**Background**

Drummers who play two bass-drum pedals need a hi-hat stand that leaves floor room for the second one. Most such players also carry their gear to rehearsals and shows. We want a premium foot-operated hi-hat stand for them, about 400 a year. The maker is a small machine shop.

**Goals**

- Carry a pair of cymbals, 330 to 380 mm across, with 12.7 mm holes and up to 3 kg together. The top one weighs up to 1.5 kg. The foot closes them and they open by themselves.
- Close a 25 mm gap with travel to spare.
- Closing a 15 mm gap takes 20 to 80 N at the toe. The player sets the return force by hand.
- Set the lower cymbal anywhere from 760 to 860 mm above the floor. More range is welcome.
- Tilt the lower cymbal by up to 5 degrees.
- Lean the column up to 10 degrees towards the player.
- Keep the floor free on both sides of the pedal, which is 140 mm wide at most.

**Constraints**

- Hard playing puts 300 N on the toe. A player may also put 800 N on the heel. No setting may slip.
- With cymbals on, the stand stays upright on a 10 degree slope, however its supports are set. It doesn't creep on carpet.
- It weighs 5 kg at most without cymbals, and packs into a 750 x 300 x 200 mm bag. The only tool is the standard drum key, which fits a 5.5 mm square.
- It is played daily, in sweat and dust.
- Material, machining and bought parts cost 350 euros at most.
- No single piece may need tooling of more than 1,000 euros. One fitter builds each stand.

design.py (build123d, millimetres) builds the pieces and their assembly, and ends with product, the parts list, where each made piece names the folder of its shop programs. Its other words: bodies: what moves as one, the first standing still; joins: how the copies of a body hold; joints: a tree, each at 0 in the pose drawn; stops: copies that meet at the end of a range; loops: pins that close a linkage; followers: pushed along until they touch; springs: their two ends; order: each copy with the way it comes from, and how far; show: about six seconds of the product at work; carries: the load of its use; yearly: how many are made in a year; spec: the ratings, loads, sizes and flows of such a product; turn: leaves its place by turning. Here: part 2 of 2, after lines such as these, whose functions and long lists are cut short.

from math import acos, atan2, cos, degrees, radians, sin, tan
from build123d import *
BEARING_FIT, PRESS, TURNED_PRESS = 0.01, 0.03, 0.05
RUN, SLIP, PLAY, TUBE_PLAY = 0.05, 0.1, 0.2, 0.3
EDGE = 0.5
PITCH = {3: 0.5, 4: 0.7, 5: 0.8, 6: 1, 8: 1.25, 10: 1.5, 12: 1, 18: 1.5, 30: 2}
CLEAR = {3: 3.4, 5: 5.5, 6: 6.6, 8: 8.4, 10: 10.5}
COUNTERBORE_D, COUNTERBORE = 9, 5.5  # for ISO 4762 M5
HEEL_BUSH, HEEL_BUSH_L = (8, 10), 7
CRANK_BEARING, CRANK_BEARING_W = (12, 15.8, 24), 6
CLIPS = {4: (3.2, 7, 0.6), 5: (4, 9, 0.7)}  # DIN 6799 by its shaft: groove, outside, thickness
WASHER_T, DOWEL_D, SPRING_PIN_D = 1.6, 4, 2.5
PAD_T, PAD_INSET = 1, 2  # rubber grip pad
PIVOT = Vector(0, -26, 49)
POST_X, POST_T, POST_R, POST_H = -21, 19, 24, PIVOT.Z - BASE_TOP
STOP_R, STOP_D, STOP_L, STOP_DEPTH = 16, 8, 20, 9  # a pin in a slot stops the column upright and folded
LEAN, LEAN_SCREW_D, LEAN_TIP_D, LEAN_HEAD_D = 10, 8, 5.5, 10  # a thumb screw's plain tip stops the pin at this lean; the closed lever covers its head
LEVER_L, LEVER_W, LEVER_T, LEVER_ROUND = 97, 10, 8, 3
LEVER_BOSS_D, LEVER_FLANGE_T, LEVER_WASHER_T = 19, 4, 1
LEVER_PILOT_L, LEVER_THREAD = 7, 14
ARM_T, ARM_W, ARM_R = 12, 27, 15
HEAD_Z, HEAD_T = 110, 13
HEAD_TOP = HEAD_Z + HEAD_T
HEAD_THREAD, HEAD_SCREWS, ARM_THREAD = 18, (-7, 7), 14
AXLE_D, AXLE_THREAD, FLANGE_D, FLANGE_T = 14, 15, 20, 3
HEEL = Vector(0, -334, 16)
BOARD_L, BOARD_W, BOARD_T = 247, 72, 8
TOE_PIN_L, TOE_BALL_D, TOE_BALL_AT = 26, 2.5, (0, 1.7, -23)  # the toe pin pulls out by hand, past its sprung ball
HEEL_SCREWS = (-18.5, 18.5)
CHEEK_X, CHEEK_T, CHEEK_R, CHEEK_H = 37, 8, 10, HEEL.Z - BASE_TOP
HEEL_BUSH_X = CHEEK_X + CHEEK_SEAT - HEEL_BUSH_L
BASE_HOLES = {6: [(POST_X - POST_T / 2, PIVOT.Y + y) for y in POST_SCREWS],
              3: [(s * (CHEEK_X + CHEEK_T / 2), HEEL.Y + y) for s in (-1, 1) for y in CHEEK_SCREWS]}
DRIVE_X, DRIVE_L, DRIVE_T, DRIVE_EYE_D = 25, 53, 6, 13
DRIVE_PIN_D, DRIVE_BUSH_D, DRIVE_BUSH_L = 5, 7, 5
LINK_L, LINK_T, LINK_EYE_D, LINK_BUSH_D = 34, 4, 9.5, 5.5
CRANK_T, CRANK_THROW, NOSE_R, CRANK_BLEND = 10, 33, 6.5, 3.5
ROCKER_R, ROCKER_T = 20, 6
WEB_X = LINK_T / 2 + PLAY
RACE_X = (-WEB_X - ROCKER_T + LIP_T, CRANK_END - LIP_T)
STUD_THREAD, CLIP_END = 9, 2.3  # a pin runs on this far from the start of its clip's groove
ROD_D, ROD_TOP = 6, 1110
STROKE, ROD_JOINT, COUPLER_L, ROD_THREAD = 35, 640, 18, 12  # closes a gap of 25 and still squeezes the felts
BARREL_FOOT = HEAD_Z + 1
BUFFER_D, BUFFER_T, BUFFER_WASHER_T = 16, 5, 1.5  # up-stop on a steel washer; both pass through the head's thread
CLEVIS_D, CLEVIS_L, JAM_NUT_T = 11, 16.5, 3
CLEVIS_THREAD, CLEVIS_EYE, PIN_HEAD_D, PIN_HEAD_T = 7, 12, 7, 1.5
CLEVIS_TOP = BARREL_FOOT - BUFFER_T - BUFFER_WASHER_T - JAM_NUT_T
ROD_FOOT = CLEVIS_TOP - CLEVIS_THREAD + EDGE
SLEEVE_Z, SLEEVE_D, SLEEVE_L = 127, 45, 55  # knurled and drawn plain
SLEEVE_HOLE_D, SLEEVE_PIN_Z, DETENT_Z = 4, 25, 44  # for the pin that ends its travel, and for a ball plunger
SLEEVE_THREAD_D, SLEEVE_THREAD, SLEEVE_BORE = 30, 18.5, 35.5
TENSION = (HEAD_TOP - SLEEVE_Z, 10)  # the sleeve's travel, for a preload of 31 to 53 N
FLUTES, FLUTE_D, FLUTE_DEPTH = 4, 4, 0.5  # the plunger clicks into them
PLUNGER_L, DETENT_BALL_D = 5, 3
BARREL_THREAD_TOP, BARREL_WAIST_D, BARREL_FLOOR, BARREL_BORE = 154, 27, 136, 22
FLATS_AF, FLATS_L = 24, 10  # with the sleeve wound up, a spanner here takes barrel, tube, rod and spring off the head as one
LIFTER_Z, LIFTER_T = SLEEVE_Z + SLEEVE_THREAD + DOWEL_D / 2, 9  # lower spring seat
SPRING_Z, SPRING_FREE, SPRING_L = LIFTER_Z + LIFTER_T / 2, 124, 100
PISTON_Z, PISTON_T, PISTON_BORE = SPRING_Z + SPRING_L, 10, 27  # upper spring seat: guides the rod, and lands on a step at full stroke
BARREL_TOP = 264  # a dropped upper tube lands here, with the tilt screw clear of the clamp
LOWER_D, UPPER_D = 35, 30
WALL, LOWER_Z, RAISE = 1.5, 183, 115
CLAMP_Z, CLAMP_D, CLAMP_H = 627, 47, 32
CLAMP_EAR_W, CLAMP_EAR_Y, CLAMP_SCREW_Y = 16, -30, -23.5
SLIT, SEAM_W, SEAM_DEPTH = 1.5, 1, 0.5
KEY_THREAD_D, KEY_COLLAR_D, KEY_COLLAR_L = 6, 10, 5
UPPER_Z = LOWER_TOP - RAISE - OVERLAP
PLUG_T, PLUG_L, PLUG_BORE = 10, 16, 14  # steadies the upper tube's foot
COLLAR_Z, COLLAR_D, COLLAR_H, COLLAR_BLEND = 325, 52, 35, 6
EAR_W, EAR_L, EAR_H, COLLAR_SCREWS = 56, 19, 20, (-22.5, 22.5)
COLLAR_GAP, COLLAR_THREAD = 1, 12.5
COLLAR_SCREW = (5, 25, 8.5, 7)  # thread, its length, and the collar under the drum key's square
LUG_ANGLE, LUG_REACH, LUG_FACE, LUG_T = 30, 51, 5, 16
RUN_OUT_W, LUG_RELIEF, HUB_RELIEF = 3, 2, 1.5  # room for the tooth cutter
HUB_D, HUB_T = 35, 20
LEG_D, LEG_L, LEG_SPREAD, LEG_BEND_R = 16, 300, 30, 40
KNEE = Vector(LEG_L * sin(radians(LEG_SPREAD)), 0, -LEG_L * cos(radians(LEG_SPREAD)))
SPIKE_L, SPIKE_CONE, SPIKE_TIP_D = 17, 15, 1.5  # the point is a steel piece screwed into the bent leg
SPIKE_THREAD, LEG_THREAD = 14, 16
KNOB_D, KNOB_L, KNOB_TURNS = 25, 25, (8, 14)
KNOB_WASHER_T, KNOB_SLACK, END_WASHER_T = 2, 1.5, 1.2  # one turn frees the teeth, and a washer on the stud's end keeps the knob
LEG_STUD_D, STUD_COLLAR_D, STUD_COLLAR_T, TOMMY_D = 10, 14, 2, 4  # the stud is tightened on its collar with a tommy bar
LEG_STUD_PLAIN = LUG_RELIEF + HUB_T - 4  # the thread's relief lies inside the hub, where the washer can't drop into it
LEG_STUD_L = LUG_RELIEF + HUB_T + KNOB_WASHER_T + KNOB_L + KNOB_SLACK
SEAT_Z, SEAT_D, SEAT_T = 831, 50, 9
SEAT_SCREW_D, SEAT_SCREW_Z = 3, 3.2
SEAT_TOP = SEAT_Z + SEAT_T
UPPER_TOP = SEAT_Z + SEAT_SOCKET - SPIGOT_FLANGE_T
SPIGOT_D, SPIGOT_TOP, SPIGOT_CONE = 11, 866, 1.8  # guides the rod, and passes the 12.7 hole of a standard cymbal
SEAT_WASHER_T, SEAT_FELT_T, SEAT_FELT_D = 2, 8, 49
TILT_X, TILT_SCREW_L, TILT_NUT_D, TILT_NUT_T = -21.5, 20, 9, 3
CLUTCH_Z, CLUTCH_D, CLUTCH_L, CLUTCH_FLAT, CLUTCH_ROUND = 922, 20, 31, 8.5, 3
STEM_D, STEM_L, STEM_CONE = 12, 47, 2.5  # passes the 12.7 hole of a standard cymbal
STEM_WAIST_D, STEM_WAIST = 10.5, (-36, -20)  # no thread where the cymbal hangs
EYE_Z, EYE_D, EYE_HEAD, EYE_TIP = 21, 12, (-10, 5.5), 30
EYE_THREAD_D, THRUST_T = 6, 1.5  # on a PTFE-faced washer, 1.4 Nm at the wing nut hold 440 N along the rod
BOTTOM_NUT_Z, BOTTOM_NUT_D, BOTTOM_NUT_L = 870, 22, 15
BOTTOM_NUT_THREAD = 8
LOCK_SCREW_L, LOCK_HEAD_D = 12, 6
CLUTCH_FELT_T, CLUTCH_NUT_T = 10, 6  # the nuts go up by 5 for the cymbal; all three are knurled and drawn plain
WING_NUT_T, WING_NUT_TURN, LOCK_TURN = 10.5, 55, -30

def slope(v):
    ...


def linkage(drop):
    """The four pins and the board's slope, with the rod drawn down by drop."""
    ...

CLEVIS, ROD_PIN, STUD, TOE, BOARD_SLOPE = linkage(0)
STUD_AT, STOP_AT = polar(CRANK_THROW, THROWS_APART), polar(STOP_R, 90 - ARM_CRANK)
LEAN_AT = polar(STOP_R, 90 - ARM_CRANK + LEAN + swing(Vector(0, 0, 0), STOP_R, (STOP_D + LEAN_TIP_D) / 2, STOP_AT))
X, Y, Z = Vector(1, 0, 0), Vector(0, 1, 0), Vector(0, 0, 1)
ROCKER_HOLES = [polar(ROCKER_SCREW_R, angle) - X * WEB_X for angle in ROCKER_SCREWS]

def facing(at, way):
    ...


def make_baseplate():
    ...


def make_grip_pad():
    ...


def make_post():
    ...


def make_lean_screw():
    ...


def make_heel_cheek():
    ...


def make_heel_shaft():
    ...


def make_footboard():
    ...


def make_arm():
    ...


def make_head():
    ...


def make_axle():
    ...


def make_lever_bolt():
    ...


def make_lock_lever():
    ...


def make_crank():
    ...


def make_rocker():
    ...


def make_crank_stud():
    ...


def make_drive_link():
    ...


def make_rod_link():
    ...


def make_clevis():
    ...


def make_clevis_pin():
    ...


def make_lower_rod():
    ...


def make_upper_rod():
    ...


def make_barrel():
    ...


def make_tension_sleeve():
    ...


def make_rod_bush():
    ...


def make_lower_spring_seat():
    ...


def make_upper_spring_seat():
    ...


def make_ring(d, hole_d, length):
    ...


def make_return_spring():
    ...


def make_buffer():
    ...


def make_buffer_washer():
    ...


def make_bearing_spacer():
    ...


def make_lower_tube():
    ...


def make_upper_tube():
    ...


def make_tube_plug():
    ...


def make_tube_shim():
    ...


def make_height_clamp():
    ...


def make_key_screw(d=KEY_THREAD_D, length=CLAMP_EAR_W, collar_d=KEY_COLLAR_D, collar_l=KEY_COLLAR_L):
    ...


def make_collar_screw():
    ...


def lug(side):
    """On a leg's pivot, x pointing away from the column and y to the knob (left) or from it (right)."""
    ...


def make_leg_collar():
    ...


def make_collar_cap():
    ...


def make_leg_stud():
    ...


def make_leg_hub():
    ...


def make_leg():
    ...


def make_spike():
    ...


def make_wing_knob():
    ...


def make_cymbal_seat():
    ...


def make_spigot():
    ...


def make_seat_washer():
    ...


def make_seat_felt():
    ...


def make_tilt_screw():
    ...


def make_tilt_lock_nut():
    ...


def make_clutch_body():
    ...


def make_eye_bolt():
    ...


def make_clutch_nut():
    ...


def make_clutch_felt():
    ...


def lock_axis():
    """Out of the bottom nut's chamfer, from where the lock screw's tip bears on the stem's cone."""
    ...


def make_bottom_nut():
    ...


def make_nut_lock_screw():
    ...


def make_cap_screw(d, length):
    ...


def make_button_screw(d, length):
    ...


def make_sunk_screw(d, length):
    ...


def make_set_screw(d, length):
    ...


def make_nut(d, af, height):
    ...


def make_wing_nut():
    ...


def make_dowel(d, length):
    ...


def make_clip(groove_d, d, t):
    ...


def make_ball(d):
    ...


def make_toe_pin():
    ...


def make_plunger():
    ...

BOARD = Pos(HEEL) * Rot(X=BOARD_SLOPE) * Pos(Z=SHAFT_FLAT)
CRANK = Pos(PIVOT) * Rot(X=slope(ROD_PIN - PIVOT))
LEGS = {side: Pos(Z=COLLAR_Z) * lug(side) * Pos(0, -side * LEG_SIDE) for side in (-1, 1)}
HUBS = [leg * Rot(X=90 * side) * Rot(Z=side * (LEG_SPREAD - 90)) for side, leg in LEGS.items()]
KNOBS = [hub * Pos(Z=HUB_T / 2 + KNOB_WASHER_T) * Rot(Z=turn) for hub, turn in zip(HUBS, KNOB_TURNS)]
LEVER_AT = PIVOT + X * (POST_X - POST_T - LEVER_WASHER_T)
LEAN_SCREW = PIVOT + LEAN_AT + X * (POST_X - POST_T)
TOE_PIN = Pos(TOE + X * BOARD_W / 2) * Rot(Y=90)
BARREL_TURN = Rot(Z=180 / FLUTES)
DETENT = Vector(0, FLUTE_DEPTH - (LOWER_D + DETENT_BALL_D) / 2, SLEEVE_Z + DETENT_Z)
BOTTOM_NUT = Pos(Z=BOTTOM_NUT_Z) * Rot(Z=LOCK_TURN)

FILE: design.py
EYE = Pos(Z=CLUTCH_Z + EYE_Z) * Rot(Y=90)
KEYS = [Vector(CLAMP_EAR_W / 2, CLAMP_SCREW_Y, CLAMP_Z + s * CLAMP_H / 4) for s in (-1, 1)]
FELTS_Z = BOTTOM_NUT_Z + BOTTOM_NUT_L

if __name__ == "__main__":
    crank_races = [facing(PIVOT + X * x, X) for x in (RACE_X[0], RACE_X[1] - CRANK_BEARING_W)]
    assembly = Compound(children=[
        Pos(Z=PAD_T) * make_baseplate(),  # Baseplate-1
        Pos() * make_grip_pad(),  # Grip pad-1
        Pos(PIVOT + X * POST_X) * make_post(),  # Post-1
        facing(LEAN_SCREW, -X) * make_lean_screw(),  # Lean screw-1
        *[facing((x, y, PAD_T), -Z) * make_sunk_screw(6, 16) for x, y in BASE_HOLES[6]],  # Post screw
        *[Pos(HEEL) * Rot(Z=a) * Pos(X=CHEEK_X) * make_heel_cheek() for a in (180, 0)],  # Heel cheek
        *[facing((x, y, PAD_T), -Z) * make_sunk_screw(3, 10) for x, y in BASE_HOLES[3]],  # Cheek screw
        *[facing(HEEL + way * HEEL_BUSH_X, way) * make_ring(HEEL_BUSH[1] + PRESS, HEEL_BUSH[0] + RUN, HEEL_BUSH_L) for way in (-X, X)],  # Heel bush
        Pos(HEEL) * Rot(X=BOARD_SLOPE + 90) * Rot(Y=90) * make_heel_shaft(),  # Heel shaft-1
        BOARD * make_footboard(),  # Footboard-1
        *[BOARD * Pos(x, 0, BOARD_T) * make_sunk_screw(5, 16) for x in HEEL_SCREWS],  # Heel screw
        TOE_PIN * make_toe_pin(),  # Toe pin-1
        TOE_PIN * Pos(TOE_BALL_AT) * make_ball(TOE_BALL_D),  # Toe pin ball-1
        Pos(TOE + X * DRIVE_X) * Rot(X=slope(STUD - TOE)) * make_drive_link(),  # Drive link-1
        *[facing(at + X * (DRIVE_X - DRIVE_BUSH_L / 2), X) * make_ring(DRIVE_BUSH_D + PRESS, DRIVE_PIN_D + RUN, DRIVE_BUSH_L) for at in (TOE, STUD)],  # Drive bush
        facing(STUD + X * (WEB_X + CRANK_T), X) * make_crank_stud(),  # Crank stud-1
        Pos(STUD + X * (DRIVE_X + DRIVE_T / 2 + PLAY)) * Rot(Y=90) * make_clip(*CLIPS[DRIVE_PIN_D]),  # Clip-1
        CRANK * make_crank(),  # Crank-1
        CRANK * make_rocker(),  # Rocker-1
        *[CRANK * facing(at - X * ROCKER_T, -X) * make_sunk_screw(3, 12) for at in ROCKER_HOLES],  # Rocker screw
        *[at * make_ring(CRANK_BEARING[2], CRANK_BEARING[1] + SLIP, CRANK_BEARING_W) for at in crank_races],  # Crank bearing outer
        *[at * make_ring(CRANK_BEARING[1], CRANK_BEARING[0], CRANK_BEARING_W) for at in crank_races],  # Crank bearing inner
        crank_races[0] * Pos(Z=CRANK_BEARING_W) * make_bearing_spacer(),  # Bearing spacer-1
        facing(PIVOT + X * POST_X, X) * make_axle(),  # Axle-1
        facing(PIVOT + X * RACE_X[1], X) * make_ring(16, CLEAR[8], WASHER_T),  # Axle washer-1
        facing(PIVOT + X * (RACE_X[1] + WASHER_T), X) * make_button_screw(8, 12),  # Axle screw-1
        facing(LEVER_AT, X) * make_ring(20, AXLE_D, LEVER_WASHER_T),  # Lever washer-1
        Pos(LEVER_AT) * Plane.YZ.location * Rot(X=180) * make_lever_bolt(),  # Lever bolt-1
        Pos(LEVER_AT - X * LEVER_FLANGE_T) * make_lock_lever(),  # Lock lever-1
        facing(LEVER_AT - X * (LEVER_FLANGE_T + LEVER_T), -X) * make_button_screw(8, 10),  # Lever screw-1
        Pos(PIVOT + X * POST_X) * make_arm(),  # Arm-1
        facing(PIVOT + STOP_AT + X * (POST_X + ARM_T), -X) * make_dowel(STOP_D, STOP_L),  # Stop pin-1
        Pos(Z=HEAD_Z) * make_head(),  # Head-1
        *[Pos(POST_X + ARM_T / 2, y, HEAD_TOP - COUNTERBORE) * make_cap_screw(5, 20) for y in HEAD_SCREWS],  # Head screw
        facing(ROD_PIN + X * (PLAY - WEB_X - ROCKER_T), X) * make_dowel(DOWEL_D, 20),  # Rocker pin-1
        Pos(ROD_PIN) * Rot(X=slope(CLEVIS - ROD_PIN)) * make_rod_link(),  # Rod link-1
        *[facing(at - X * LINK_T / 2, X) * make_ring(LINK_BUSH_D + PRESS, DOWEL_D + RUN, LINK_T) for at in (ROD_PIN, CLEVIS)],  # Link bush
        facing(CLEVIS + X * CLEVIS_D / 2, -X) * make_clevis_pin(),  # Clevis pin-1
        Pos(CLEVIS - X * (CLEVIS_D / 2 + PLAY)) * Rot(Y=-90) * Rot(Z=-90) * make_clip(*CLIPS[DOWEL_D]),  # Clevis clip-1
        Pos(Z=CLEVIS_TOP) * make_clevis(),  # Clevis-1

        Pos(Z=CLEVIS_TOP) * make_nut(6, 10, JAM_NUT_T),  # Jam nut-1
        Pos(Z=CLEVIS_TOP + JAM_NUT_T) * make_buffer_washer(),  # Buffer washer-1
        Pos(Z=BARREL_FOOT - BUFFER_T) * make_buffer(),  # Buffer-1
        Pos(Z=ROD_FOOT) * make_lower_rod(),  # Lower rod-1
        Pos(Z=ROD_JOINT - COUPLER_L / 2) * make_nut(6, 10, COUPLER_L),  # Coupling nut-1
        Pos(Z=ROD_JOINT) * make_upper_rod(),  # Upper rod-1
        Pos(Z=HEAD_TOP) * BARREL_TURN * make_barrel(),  # Barrel-1
        Pos(Z=BARREL_FLOOR) * make_rod_bush(),  # Rod bush-1
        Pos(Z=LIFTER_Z) * BARREL_TURN * make_lower_spring_seat(),  # Lower spring seat-1
        *[BARREL_TURN * facing((s * LOWER_D / 2, 0, LIFTER_Z), X * -s) * make_dowel(DOWEL_D, 12) for s in (-1, 1)],  # Lifter pin
        Pos(Z=SPRING_Z) * make_return_spring(),  # Return spring-1
        Pos(Z=PISTON_Z) * make_upper_spring_seat(),  # Upper spring seat-1
        facing((-12, 0, PISTON_Z + PISTON_T / 2), X) * make_ring(SPRING_PIN_D + PRESS, 1.5, 24),  # Seat pin-1
        Pos(Z=SLEEVE_Z) * make_tension_sleeve(),  # Tension sleeve-1
        facing((0, EDGE - SLEEVE_D / 2, SLEEVE_Z + SLEEVE_PIN_Z), Y) * make_ring(SLEEVE_HOLE_D + PRESS, 2.4, 6),  # Sleeve pin-1
        facing((0, -LOWER_D / 2 - PLAY, DETENT.Z), -Y) * make_plunger(),  # Plunger-1

        Pos(DETENT) * make_ball(DETENT_BALL_D),  # Plunger ball-1
        Pos(Z=LOWER_Z) * make_lower_tube(),  # Lower tube-1
        Pos(Z=COLLAR_Z) * make_leg_collar(),  # Leg collar-1
        Pos(Z=COLLAR_Z) * make_collar_cap(),  # Collar cap-1
        *[facing((x, COUNTERBORE - EAR_L, COLLAR_Z), -Y) * make_collar_screw() for x in COLLAR_SCREWS],  # Collar screw
        *[at * Pos(Z=-HUB_T / 2 - LUG_RELIEF) * make_leg_stud() for at in HUBS],  # Leg stud
        *[at * make_leg_hub() for at in HUBS],  # Leg hub
        *[at * make_leg() for at in LEGS.values()],  # Leg
        *[at * Pos(KNEE.X, 0, -COLLAR_Z) * make_spike() for at in LEGS.values()],  # Spike
        *[at * Pos(Z=HUB_T / 2) * make_ring(20, CLEAR[LEG_STUD_D], KNOB_WASHER_T) for at in HUBS],  # Knob washer
        *[at * make_wing_knob() for at in KNOBS],  # Wing knob
        *[at * Pos(Z=KNOB_L + KNOB_SLACK) * make_ring(15, 5.3, END_WASHER_T) for at in KNOBS],  # End washer
        *[at * Pos(Z=KNOB_L + KNOB_SLACK + END_WASHER_T) * make_button_screw(5, 10) for at in KNOBS],  # Knob screw
        Pos(Z=CLAMP_Z) * make_height_clamp(),  # Height clamp-1
        *[facing(at, X) * make_key_screw() for at in KEYS],  # Key screw
        Pos(Z=UPPER_Z) * make_upper_tube(),  # Upper tube-1
        Pos(Z=UPPER_Z) * make_tube_plug(),  # Tube plug-1
        Pos(Z=UPPER_Z) * make_tube_shim(),  # Tube shim-1
        *[facing((s * (UPPER_D / 2 - SLIP), 0, UPPER_Z + PLUG_L / 2), X * -s) * make_ring(SPRING_PIN_D + PRESS, 1.5, 6) for s in (-1, 1)],  # Plug pin
        Pos(Z=UPPER_TOP) * make_spigot(),  # Spigot-1
        Pos(Z=SEAT_Z) * make_cymbal_seat(),  # Cymbal seat-1
        facing((0, -SEAT_D / 2, SEAT_Z + SEAT_SCREW_Z), -Y) * make_set_screw(SEAT_SCREW_D, 10),  # Seat screw-1
        facing((TILT_X, 0, SEAT_TOP - TILT_SCREW_L), -Z) * make_tilt_screw(),  # Tilt screw-1
        Pos(TILT_X, 0, SEAT_Z - TILT_NUT_T) * make_tilt_lock_nut(),  # Tilt lock nut-1
        Pos(Z=SEAT_TOP) * make_seat_washer(),  # Seat washer-1
        Pos(Z=SEAT_TOP + SEAT_WASHER_T) * make_seat_felt(),  # Seat felt-1
        Pos(Z=CLUTCH_Z) * make_clutch_body(),  # Clutch body-1
        EYE * Pos(Z=PLAY / 2) * make_eye_bolt(),  # Eye bolt-1
        EYE * Pos(Z=CLUTCH_FLAT) * make_ring(12, EYE_THREAD_D + PLAY, THRUST_T),  # Clutch washer-1
        EYE * Pos(Z=CLUTCH_FLAT + THRUST_T) * Rot(Z=WING_NUT_TURN) * make_wing_nut(),  # Wing nut-1
        *[Pos(Z=FELTS_Z + 2 * CLUTCH_FELT_T + k * CLUTCH_NUT_T) * make_clutch_nut() for k in (1, 0)],  # Clutch nut
        *[Pos(Z=FELTS_Z + k * CLUTCH_FELT_T) * make_clutch_felt() for k in (1, 0)],  # Clutch felt
        BOTTOM_NUT * make_bottom_nut(),  # Bottom nut-1
        BOTTOM_NUT * lock_axis() * Pos(Z=LOCK_SCREW_L) * make_nut_lock_screw(),  # Nut lock screw-1
    ])


ALU, STAINLESS, STEEL, ACETAL = "aluminium 6061-T6", "stainless steel 303", "free-cutting steel 11SMnPb30", "acetal (POM)"
ALLOY = "alloy steel 42CrMo4"  # bought quenched and tempered, and cut as sold
MADE = {
    (ALU, "aluminium"): ["Baseplate", "Post", "Heel cheek", "Footboard", "Crank", "Bearing spacer", "Arm", "Head",
                         "Barrel", "Tension sleeve", "Lower tube", "Upper tube", "Cymbal seat"],
    (ALU, "black anodised"): ["Drive link", "Rod link", "Rocker", "Leg collar", "Collar cap", "Leg hub", "Leg", "Wing knob", "Height clamp"],
    ("aluminium 7075-T6", "aluminium"): ["Lock lever"],
    (STAINLESS, "stainless steel"): ["Heel shaft", "Clevis", "Leg stud", "Clutch body", "Eye bolt", "Clutch nut", "Bottom nut"],
    ("stainless steel 304", "stainless steel"): ["Lower rod", "Upper rod", "Seat washer", "Buffer washer"],  # the rods are hard drawn
    (ALLOY, "blackened steel"): ["Axle", "Lever bolt", "Lean screw", "Crank stud", "Clevis pin"],
    (ALLOY, "chrome"): ["Key screw", "Collar screw"],
    (STEEL, "blackened steel"): ["Spike", "Tilt screw", "Tilt lock nut", "Nut lock screw"],
    ("spring steel", "blackened steel"): ["Return spring"],
    ("brass C360", "brass"): ["Lower spring seat"],
    (ACETAL, "white plastic"): ["Rod bush", "Upper spring seat", "Tube plug", "Tube shim", "Spigot"],
    ("rubber", "white rubber"): ["Buffer"],  # polyurethane rubber, 80 Shore A
    ("rubber", "black rubber"): ["Grip pad"],
    ("felt", "black felt"): ["Seat felt", "Clutch felt"],
}
BOUGHT = {
    "Post screw": "ISO10642 M6x16", "Cheek screw": "ISO10642 M3x10", "Heel screw": "ISO10642 M5x16", "Rocker screw": "ISO10642 M3x12",
    "Head screw": "ISO4762 M5x20", "Axle screw": "ISO7380 M8x12", "Lever screw": "ISO7380 M8x10", "Knob screw": "ISO7380 M5x10",
    "Seat screw": "ISO4026 M3x10", "Jam nut": "ISO4035 M6", "Coupling nut": "coupling nut DIN 6334 M6 x 18", "Wing nut": "drum wing nut M6, 40 across",
    "Axle washer": "ISO7089 M8", "Knob washer": "ISO7089 M10", "End washer": "large washer ISO 7093 M5",
    "Lever washer": "shim washer DIN 988 14 x 20 x 1", "Clutch washer": "PTFE-faced steel thrust washer 6 x 12 x 1.5",
    "Clip": "DIN6799 4", "Clevis clip": "DIN6799 3.2",
    "Rocker pin": "ISO2338 4x20", "Lifter pin": "ISO2338 4x12", "Stop pin": "hardened dowel pin ISO 8734 8 x 20",
    "Seat pin": "spring pin ISO 8752 2.5 x 24", "Plug pin": "spring pin ISO 8752 2.5 x 6", "Sleeve pin": "spring pin ISO 8752 4 x 6",
    "Heel bush": "polymer plain bush 8 x 10 x 7, E10", "Drive bush": "polymer plain bush 5 x 7 x 5, E10", "Link bush": "polymer plain bush 4 x 5.5 x 4, E10",
    **dict.fromkeys(["Crank bearing outer", "Crank bearing inner"], "BEARING 6901"),
    **dict.fromkeys(["Toe pin", "Toe pin ball"], "quick-release detent pin 5 x 22 with a sprung ball"),
    **dict.fromkeys(["Plunger", "Plunger ball"], "press-in spring ball plunger 4 x 5, 8 to 18 N"),
}
pieces = {name: {"folder": name.lower().replace(" ", "_"), "material": material, "finish": finish}
          for (material, finish), names in MADE.items() for name in names} | {name: {"bought": what} for name, what in BOUGHT.items()}
for finish, names in {"blackened steel": ["Lever screw", "Lever washer", "Clutch washer", "Seat pin", "Plug pin", "Sleeve pin", "Plunger"],
                      "stainless steel": ["Heel screw", "Axle screw", "Toe pin", "Toe pin ball", "Plunger ball"], "steel": ["Stop pin"],
                      "zinc steel": ["Knob screw", "End washer", "Coupling nut"], "chrome": ["Wing nut"],
                      "dark grey plastic": ["Heel bush", "Drive bush", "Link bush"]}.items():
    for name in names:
        pieces[name]["finish"] = finish
for name, male, d, start, end in [
        ("Barrel", True, HEAD_THREAD, Z * (BARREL_FOOT - HEAD_TOP), Z * -2 * PITCH[HEAD_THREAD]),
        ("Head", False, HEAD_THREAD, Z * 0, Z * HEAD_T),
        ("Barrel", True, SLEEVE_THREAD_D, Z * FLATS_L, Z * (BARREL_THREAD_TOP - HEAD_TOP)),
        ("Tension sleeve", False, SLEEVE_THREAD_D, Z * 0, Z * SLEEVE_THREAD),
        ("Lower rod", True, ROD_D, Z * 0, Z * ROD_THREAD),
        ("Lower rod", True, ROD_D, Z * (ROD_JOINT - ROD_FOOT), Z * (ROD_JOINT - ROD_FOOT - ROD_THREAD)),
        ("Upper rod", True, ROD_D, Z * 0, Z * ROD_THREAD),
        ("Clevis", False, ROD_D, Z * 0, Z * -CLEVIS_THREAD),
        ("Coupling nut", False, ROD_D, Z * 0, Z * COUPLER_L),
        ("Crank stud", True, 6, Z * -STUD_THREAD, Z * -2 * PITCH[6]),
        ("Crank", False, 6, STUD_AT + X * WEB_X, STUD_AT + X * (WEB_X + CRANK_T)),
        ("Spike", True, 8, Z * (SPIKE_L + SPIKE_THREAD), Z * (SPIKE_L + 2 * PITCH[8])),
        ("Leg", False, 8, (KNEE.X, 0, SPIKE_L - COLLAR_Z), (KNEE.X, 0, SPIKE_L - COLLAR_Z + LEG_THREAD)),
        ("Clutch body", True, STEM_D, Z * STEM_WAIST[1], Z * -2 * PITCH[STEM_D]),
        ("Clutch body", True, STEM_D, Z * (STEM_CONE - STEM_L), Z * STEM_WAIST[0]),
        ("Clutch nut", False, STEM_D, Z * 0, Z * CLUTCH_NUT_T),
        ("Bottom nut", False, STEM_D, Z * BOTTOM_NUT_L, Z * (BOTTOM_NUT_L - BOTTOM_NUT_THREAD)),
        ("Eye bolt", True, EYE_THREAD_D, Z * EYE_TIP, Z * (EYE_HEAD[1] + 2 * PITCH[EYE_THREAD_D])),
        ("Wing nut", False, EYE_THREAD_D, Z * 0, Z * WING_NUT_T),
        ("Nut lock screw", True, 3, Z * -LOCK_SCREW_L, Z * -2 * PITCH[3]),
        ("Bottom nut", False, 3, *[(lock_axis() * Pos(Z=z)).position for z in (7, 2)]),
        ("Tilt screw", True, 4, Z * -TILT_SCREW_L, Z * -2 * PITCH[4]),
        ("Tilt lock nut", False, 4, Z * 0, Z * TILT_NUT_T),
        ("Cymbal seat", False, 4, X * TILT_X, X * TILT_X + Z * SEAT_T),
        ("Lever bolt", True, 8, Z * -(LEVER_PILOT_L + LEVER_THREAD), Z * -(LEVER_PILOT_L + 2 * PITCH[8])),
        ("Axle", False, 8, Z * (LEVER_PILOT_L - POST_T), Z * (LEVER_PILOT_L - POST_T + AXLE_THREAD)),
        ("Lean screw", True, LEAN_SCREW_D, Z * (STOP_DEPTH - POST_T), Z * -2 * PITCH[LEAN_SCREW_D]),
        ("Post", False, LEAN_SCREW_D, LEAN_AT - X * POST_T, LEAN_AT - X * STOP_DEPTH),
        ("Leg stud", True, 8, Z * (LUG_RELIEF - LUG_T), Z * -2 * PITCH[8]),
        *[("Leg collar", False, 8, *[(lug(side) * Pos(Y=side * (y - LUG_FACE))).position for y in (LUG_RELIEF, LUG_T)]) for side in LEGS],
        ("Leg stud", True, LEG_STUD_D, Z * LEG_STUD_L, Z * (LEG_STUD_PLAIN + 2 * PITCH[LEG_STUD_D])),
        ("Wing knob", False, LEG_STUD_D, Z * 0, Z * KNOB_L),
        ("Collar screw", True, 5, Z * -COLLAR_SCREW[1], Z * -2 * PITCH[5]),
        *[("Leg collar", False, 5, (x, COLLAR_GAP / 2, 0), (x, COLLAR_GAP / 2 + COLLAR_THREAD, 0)) for x in COLLAR_SCREWS],
        ("Key screw", True, KEY_THREAD_D, Z * -CLAMP_EAR_W, Z * -2 * PITCH[KEY_THREAD_D]),
        *[("Height clamp", False, KEY_THREAD_D, (-SLIT / 2, at.Y, at.Z - CLAMP_Z), (-at.X, at.Y, at.Z - CLAMP_Z)) for at in KEYS]]:
    pieces[name].setdefault("threads", []).append({"male": male, "d": d, "pitch": PITCH[d], "from": start, "to": end})


def one(*names, k=1):
    return [f"{name}-{k}" for name in names]


def two(*names):
    return one(*names) + one(*names, k=2)


def many(name, count):
    return [f"{name}-{k + 1}" for k in range(count)]


def put(copies, way=Z, travel=40, **more):
    return {"put": [copies] if isinstance(copies, str) else copies, "from": way, "travel": travel, **more}


def group(name, first, *steps):
    return {"group": name, "steps": [{"put": [first]}, *steps]}


def joint(name, kind, on, at, axis, span, **more):
    return {"name": name, "type": kind, "on": on, "moves": name, "at": at, "axis": axis, "range": span, **more}


OUT, NORMAL = [Plane(at).z_dir for at in HUBS], Plane(BOARD).z_dir
clevis_down, rod_pin_down, *_, slope_down = linkage(STROKE)
PEDAL, CRANK_SWING = slope_down - BOARD_SLOPE, slope(rod_pin_down - PIVOT) - slope(ROD_PIN - PIVOT)
LINK_SWING = slope(clevis_down - rod_pin_down) - slope(CLEVIS - ROD_PIN) - CRANK_SWING
OPEN = {"clutch": 40, "column": 0}  # the clutch stands this much higher when it carries a cymbal
LEVER_SWING = 117  # the open lever lies on the floor
LOWEST = BARREL_TOP + PLUG_T - UPPER_Z  # the felt sets from 690 to 965
LEG_SWING = [-LEG_SPREAD, 156]  # from hanging plumb to folded up along the column
COLLAR_SLIDE = [SLEEVE_Z + SLEEVE_L + COLLAR_H / 2 - COLLAR_Z, CLAMP_Z - (CLAMP_H + COLLAR_H) / 2 - COLLAR_Z]  # 21 down at a lean of 10
COLLAR_TURN = 99  # just short of where a spike meets the baseplate; the loaded stand bears a 10 degree slope within 25 each way
KNOB_OPEN = 360 * KNOB_SLACK / PITCH[LEG_STUD_D]
TILT_LIFT = TILT_SCREW_L - SEAT_T - TILT_NUT_T - 2 * PITCH[4]
TILT_TURN, TILT = 360 * TILT_LIFT / PITCH[4], degrees(atan2(TILT_LIFT, SEAT_FELT_D / 2 - TILT_X - 4 / 2))

product = {
    "name": "Two-leg hi-hat stand",
    "yearly": 400,
    "pieces": pieces,
    "bodies": {
        "base": one("Baseplate", "Grip pad", "Post") + two("Post screw", "Heel cheek", "Heel bush") + many("Cheek screw", 4),
        "pedal": one("Footboard", "Heel shaft") + two("Heel screw"),
        "toe pin": one("Toe pin"),
        "toe ball": one("Toe pin ball"),
        "lean screw": one("Lean screw"),
        "drive link": one("Drive link") + two("Drive bush"),
        "column": one("Arm", "Head", "Stop pin", "Axle", "Axle washer", "Axle screw", "Bearing spacer", "Barrel", "Rod bush", "Lower tube",
                      "Height clamp") + two("Head screw", "Crank bearing inner", "Key screw"),
        "collar": one("Leg collar", "Collar cap") + two("Collar screw", "Leg stud", "End washer", "Knob screw"),
        "lever": one("Lock lever", "Lever bolt", "Lever screw", "Lever washer"),
        "crank": one("Crank", "Rocker", "Rocker pin", "Crank stud", "Clip") + two("Crank bearing outer") + many("Rocker screw", 3),
        "rod link": one("Rod link") + two("Link bush"),
        "rod": one("Lower rod", "Coupling nut", "Clevis", "Clevis pin", "Clevis clip", "Jam nut", "Buffer washer", "Buffer", "Upper spring seat", "Seat pin"),
        "upper rod": one("Upper rod"),
        "tension": one("Tension sleeve", "Sleeve pin", "Plunger"),
        "detent": one("Plunger ball"),
        "lifter": one("Lower spring seat", "Return spring") + two("Lifter pin"),
        **{f"leg {k}": one("Leg hub", "Leg", "Spike", "Knob washer", k=k) for k in (1, 2)},
        **{f"knob {k}": one("Wing knob", k=k) for k in (1, 2)},
        "height": one("Upper tube", "Tube plug", "Tube shim", "Spigot", "Cymbal seat", "Seat screw") + two("Plug pin"),
        "tilt lock": one("Tilt lock nut"),
        "tilt screw": one("Tilt screw"),
        "tilt": one("Seat washer", "Seat felt"),
        "clutch": one("Clutch body", "Eye bolt", "Clutch washer", "Bottom nut", "Nut lock screw") + two("Clutch nut", "Clutch felt"),
        "wing nut": one("Wing nut"),
    },

    "joins": [
        *[one(a, b) + [how] for a, b, how in [
            ("Grip pad", "Baseplate", "glue"), ("Stop pin", "Arm", "press"), ("Axle", "Arm", "press"),
            ("Crank bearing outer", "Rocker", "press"), ("Rocker pin", "Crank", "press"), ("Rocker pin", "Rocker", "press"),
            ("Rod bush", "Barrel", "press"), ("Lower tube", "Barrel", "glue"), ("Seat pin", "Lower rod", "press"), ("Seat pin", "Upper spring seat", "press"),
            ("Sleeve pin", "Tension sleeve", "press"), ("Plunger", "Tension sleeve", "press"), ("Tube shim", "Tube plug", "rests"),
            ("Height clamp", "Lower tube", "clamp"), ("Seat felt", "Seat washer", "rests")]],
        *[one(a, b, k=k) + [how] for k in (1, 2) for a, b, how in [("Heel bush", "Heel cheek", "press"), ("Leg", "Leg hub", "glue")]],
        *[[copy, f"{b}-1", "press"] for a, b in [
            ("Drive bush", "Drive link"), ("Link bush", "Rod link"), ("Crank bearing outer", "Crank"),
            ("Lifter pin", "Lower spring seat"), ("Plug pin", "Upper tube"), ("Plug pin", "Tube plug")] for copy in two(a)],
    ],
    # Key and collar screws are slackened before what they hold is moved, and the clutch's nuts come off for the cymbal; they stand fixed here
    "joints": [
        joint("pedal", "hinge", "base", HEEL, X, [PEDAL, 0], after=OPEN),
        joint("toe pin", "slide", "pedal", TOE_PIN.position, X, [0, TOE_PIN_L], holds_by=one("Toe pin ball", "Footboard"), comes_out=True),
        joint("toe ball", "slide", "toe pin", (TOE_PIN * Pos(TOE_BALL_AT)).position, Y, [-EDGE, 0]),
        joint("drive link", "hinge", "pedal", TOE + X * DRIVE_X, X, [-12, 12], after=OPEN),
        joint("column", "hinge", "base", PIVOT, X, [0, LEAN], after={"lever": 60, "rod": 0}, holds_by=one("Arm", "Post")),
        joint("lever", "screw", "column", LEVER_AT, -X, [0, LEVER_SWING], pitch=PITCH[8]),
        joint("lean screw", "screw", "base", LEAN_SCREW, -X, [0, 360 * (POST_T - 1) / PITCH[LEAN_SCREW_D]], pitch=PITCH[LEAN_SCREW_D],
              after={"lever": 90}, comes_out=True),
        joint("crank", "hinge", "column", PIVOT, X, [CRANK_SWING, 0], after=OPEN),
        joint("rod link", "hinge", "crank", ROD_PIN, X, [0, LINK_SWING], after=OPEN),
        joint("rod", "slide", "column", CLEVIS, Z, [-STROKE, 0], after=OPEN),
        joint("upper rod", "screw", "rod", Z * ROD_JOINT, Z, [0, 180 * COUPLER_L / PITCH[ROD_D]], pitch=PITCH[ROD_D], comes_out=True),
        joint("tension", "screw", "column", Z * SLEEVE_Z, Z, [360 * z / PITCH[SLEEVE_THREAD_D] for z in TENSION], pitch=PITCH[SLEEVE_THREAD_D],
              holds_by=one("Plunger ball", "Barrel")),
        joint("detent", "slide", "tension", DETENT, Y, [-FLUTE_DEPTH - PLAY, 0]),
        joint("lifter", "slide", "column", Z * LIFTER_Z, Z, TENSION),
        joint("collar", "turn-slide", "column", Z * COLLAR_Z, Z, {"slide": COLLAR_SLIDE, "turn": [-COLLAR_TURN, COLLAR_TURN]},
              holds_by=one("Leg collar", "Lower tube"), lifted=True),
        *[joint(f"leg {k}", "turn-slide", "collar", at.position, out, {"slide": [0, KNOB_SLACK], "turn": sorted(side * a for a in LEG_SWING)},
                after={f"knob {k}": KNOB_OPEN, f"leg {k}.slide": KNOB_SLACK}, holds_by=[f"Leg hub-{k}", "Leg collar-1"], lifted=True)
          for k, side, at, out in zip((1, 2), LEGS, HUBS, OUT)],
        *[joint(f"knob {k}", "screw", "collar", at.position, out, [0, KNOB_OPEN], pitch=PITCH[LEG_STUD_D]) for k, at, out in zip((1, 2), HUBS, OUT)],
        joint("height", "slide", "column", Z * CLAMP_Z, Z, [LOWEST, RAISE], after={"clutch": RAISE}, holds_by=one("Height clamp", "Upper tube")),
        joint("tilt screw", "screw", "height", (TILT_X, 0, SEAT_Z), Z, [0, TILT_TURN], pitch=PITCH[4],
              after={"tilt lock": -TILT_TURN}, holds_by=one("Tilt lock nut", "Cymbal seat")),
        joint("tilt lock", "screw", "tilt screw", (TILT_X, 0, SEAT_Z), Z, [-TILT_TURN, 0], pitch=PITCH[4]),

        joint("tilt", "hinge", "height", (SEAT_FELT_D / 2, 0, SEAT_TOP), Y, [0, TILT], lifts_off=True),  # the loose washer tips about its far edge
        joint("clutch", "slide", "upper rod", Z * CLUTCH_Z, Z, [SPIGOT_TOP + STEM_L - CLUTCH_Z, ROD_TOP + STEM_L - CLUTCH_Z],
              after={"wing nut": 180}, holds_by=one("Eye bolt", "Upper rod"), comes_out=True),
        joint("wing nut", "screw", "clutch", EYE.position, X, [0, 360 * (EYE_TIP - CLUTCH_FLAT) / PITCH[EYE_THREAD_D]], pitch=PITCH[EYE_THREAD_D], comes_out=True),
    ],
    "loops": [{"between": ["drive link", "crank"], "at": STUD + X * DRIVE_X, "axis": X}, {"between": ["rod link", "rod"], "at": CLEVIS, "axis": X}],
    "followers": [{"joint": "lifter", "between": one("Lifter pin", "Tension sleeve"), "toward": -1},
                  {"joint": "detent", "between": one("Plunger ball", "Barrel"), "toward": 1},
                  {"joint": "toe ball", "between": one("Toe pin ball", "Footboard", "Drive bush"), "toward": 1},
                  {"joint": "tilt", "between": one("Seat washer", "Tilt screw"), "toward": -1}],
    "stops": [{"joint": name, "at": at, "between": one(a, b)} for name, at, a, b in [
        ("pedal", 0, "Buffer", "Rod bush"), ("pedal", PEDAL, "Upper spring seat", "Barrel"),
        ("column", 0, "Stop pin", "Post"), ("column", LEAN, "Stop pin", "Lean screw"), ("toe pin", 0, "Toe pin", "Footboard"),
        ("collar.slide", COLLAR_SLIDE[0], "Leg collar", "Tension sleeve"), ("collar.slide", COLLAR_SLIDE[1], "Leg collar", "Height clamp"),
        ("height", LOWEST, "Tube plug", "Barrel"), ("height", RAISE, "Tube shim", "Height clamp")]],
    "springs": [{"copy": "Return spring-1", "from": ["lifter", Z * SPRING_Z], "to": ["rod", Z * PISTON_Z]}],
    "order": [
        {"put": ["Baseplate-1"]},
        *[group(f"cheek {k}", f"Heel cheek-{k}", put(f"Heel bush-{k}", -way)) for k, way in ((1, -X), (2, X))],
        group("heel", "Heel shaft-1", put("@cheek 1", -X), put("@cheek 2", X)),
        put("@heel"), put(many("Cheek screw", 4), -Z),
        put("Post-1"), put(two("Post screw"), -Z), put("Grip pad-1", -Z), put("Lean screw-1", -X),
        group("rod link", "Rod link-1", put(two("Link bush"), X), put("Clevis-1"), put("Clevis pin-1", X), put("Clevis clip-1", Y)),
        group("rocker", "Rocker-1", put(one("Crank bearing outer", "Crank bearing inner"), X)),
        group("crank", "Crank-1", put(one("Crank bearing outer", "Crank bearing inner", k=2), -X), put("Bearing spacer-1", -X),
              put("Rocker pin-1", -X), put("@rod link", -X), put("@rocker", -X), put(many("Rocker screw", 3), -X), put("Crank stud-1", X)),
        group("rod", "Lower rod-1", put("Upper spring seat-1", -Z, 180), put("Seat pin-1", X), put("Coupling nut-1")),
        group("sleeve", "Tension sleeve-1", put("Sleeve pin-1", -Y), put(one("Plunger", "Plunger ball"), -Y)),
        group("barrel", "Barrel-1", put("Rod bush-1", -Z), put("Lower spring seat-1", Z, 130),
              *[put(f"Lifter pin-{k}", Plane(BARREL_TURN).x_dir * s) for k, s in ((1, -1), (2, 1))], put("@sleeve", -Z, 80)),
        group("frame", "Arm-1", put("Stop pin-1", -X), put("Axle-1", X), put("@crank", X), put("Axle washer-1", X), put("Axle screw-1", X),
              put("Head-1"), put(two("Head screw")), put("@barrel"), put("Return spring-1", Z, 120),
              *[put(copy, X) for copy in one("Jam nut", "Buffer washer", "Buffer")],  # they go on the rod's tip while it is pressed down
              put("@rod", Z, 180)),
        put("@frame", X), *[put(copy, -X) for copy in one("Lever washer", "Lever bolt", "Lock lever", "Lever screw")],
        group("fork", "Drive link-1", put(two("Drive bush"), X), put("Footboard-1", NORMAL)),
        {"group": "pedal", "steps": [{"put": one("Toe pin", "Toe pin ball")}, put("@fork", -X, aside={"Toe pin ball-1": Y * -EDGE})]},
        put("@pedal", X, turn={"at": STUD, "axis": -X, "angle": 5}), put("Clip-1"), put(two("Heel screw"), NORMAL),
        put("Lower tube-1", Z, 450), put("Leg collar-1", Y), put("Collar cap-1", -Y), put(two("Collar screw"), -Y),
        *[step for k, hub, out in zip((1, 2), HUBS, OUT) for step in (
            group(f"leg {k}", f"Leg-{k}", put(f"Leg hub-{k}", -Plane(hub).x_dir), put(f"Spike-{k}", -Z)),
            put(f"Leg stud-{k}", out), put(f"@leg {k}", out, 60),
            *[put(copy, out) for copy in one("Knob washer", "Wing knob", "End washer", "Knob screw", k=k)])],
        put("Upper rod-1"),
        group("upper tube", "Upper tube-1", put("Tube plug-1", -Z), put("Plug pin-1", -X), put("Plug pin-2", X), put("Tube shim-1", Z, 410)),
        put("@upper tube", Z, 700), put("Height clamp-1", Z, 510), put(two("Key screw"), X),
        group("tilt screw", "Tilt screw-1", put("Tilt lock nut-1")),
        group("seat", "Cymbal seat-1", put("Spigot-1", -Z), put("@tilt screw", -Z)),
        put("@seat", Z, 300), put("Seat screw-1", -Y), put("Seat washer-1", Z, 280), put("Seat felt-1", Z, 280),
        group("clutch", "Clutch body-1", put("Eye bolt-1", -X), put("Clutch washer-1", X), put("Wing nut-1", X),
              *[put(copy, -Z, 50) for copy in two("Clutch nut") + two("Clutch felt") + one("Bottom nut")],
              put("Nut lock screw-1", Plane(BOTTOM_NUT * lock_axis()).z_dir)),
        put("@clutch", Z, 260),
    ],
    "show": [{"move": {"wing nut": 180}, "seconds": 0.4}, {"move": OPEN, "seconds": 0.8}, {"move": {"wing nut": 0}, "seconds": 0.4},
             *[{"move": {"pedal": angle, "column": 0}, "seconds": 0.55} for angle in (PEDAL, 0) * 4]],
    "carries": [{"on": ["Seat felt-1"], "newtons": 30}],
    "spec": {"size": [None, None, ROD_TOP], "work": [{"drive": "pedal", "by": "foot", "out": "rod", "travel": STROKE, "newtons": 100}],
             "loads": [{"joint": "pedal", "newtons": 300}, {"on": "Cymbal seat-1", "newtons": 400, "way": -Z}, {"joint": "lever", "newtons": 200},
                       *[{"joint": f"leg {k}.turn", "newton_metres": 7.5} for k in (1, 2)]]},
}
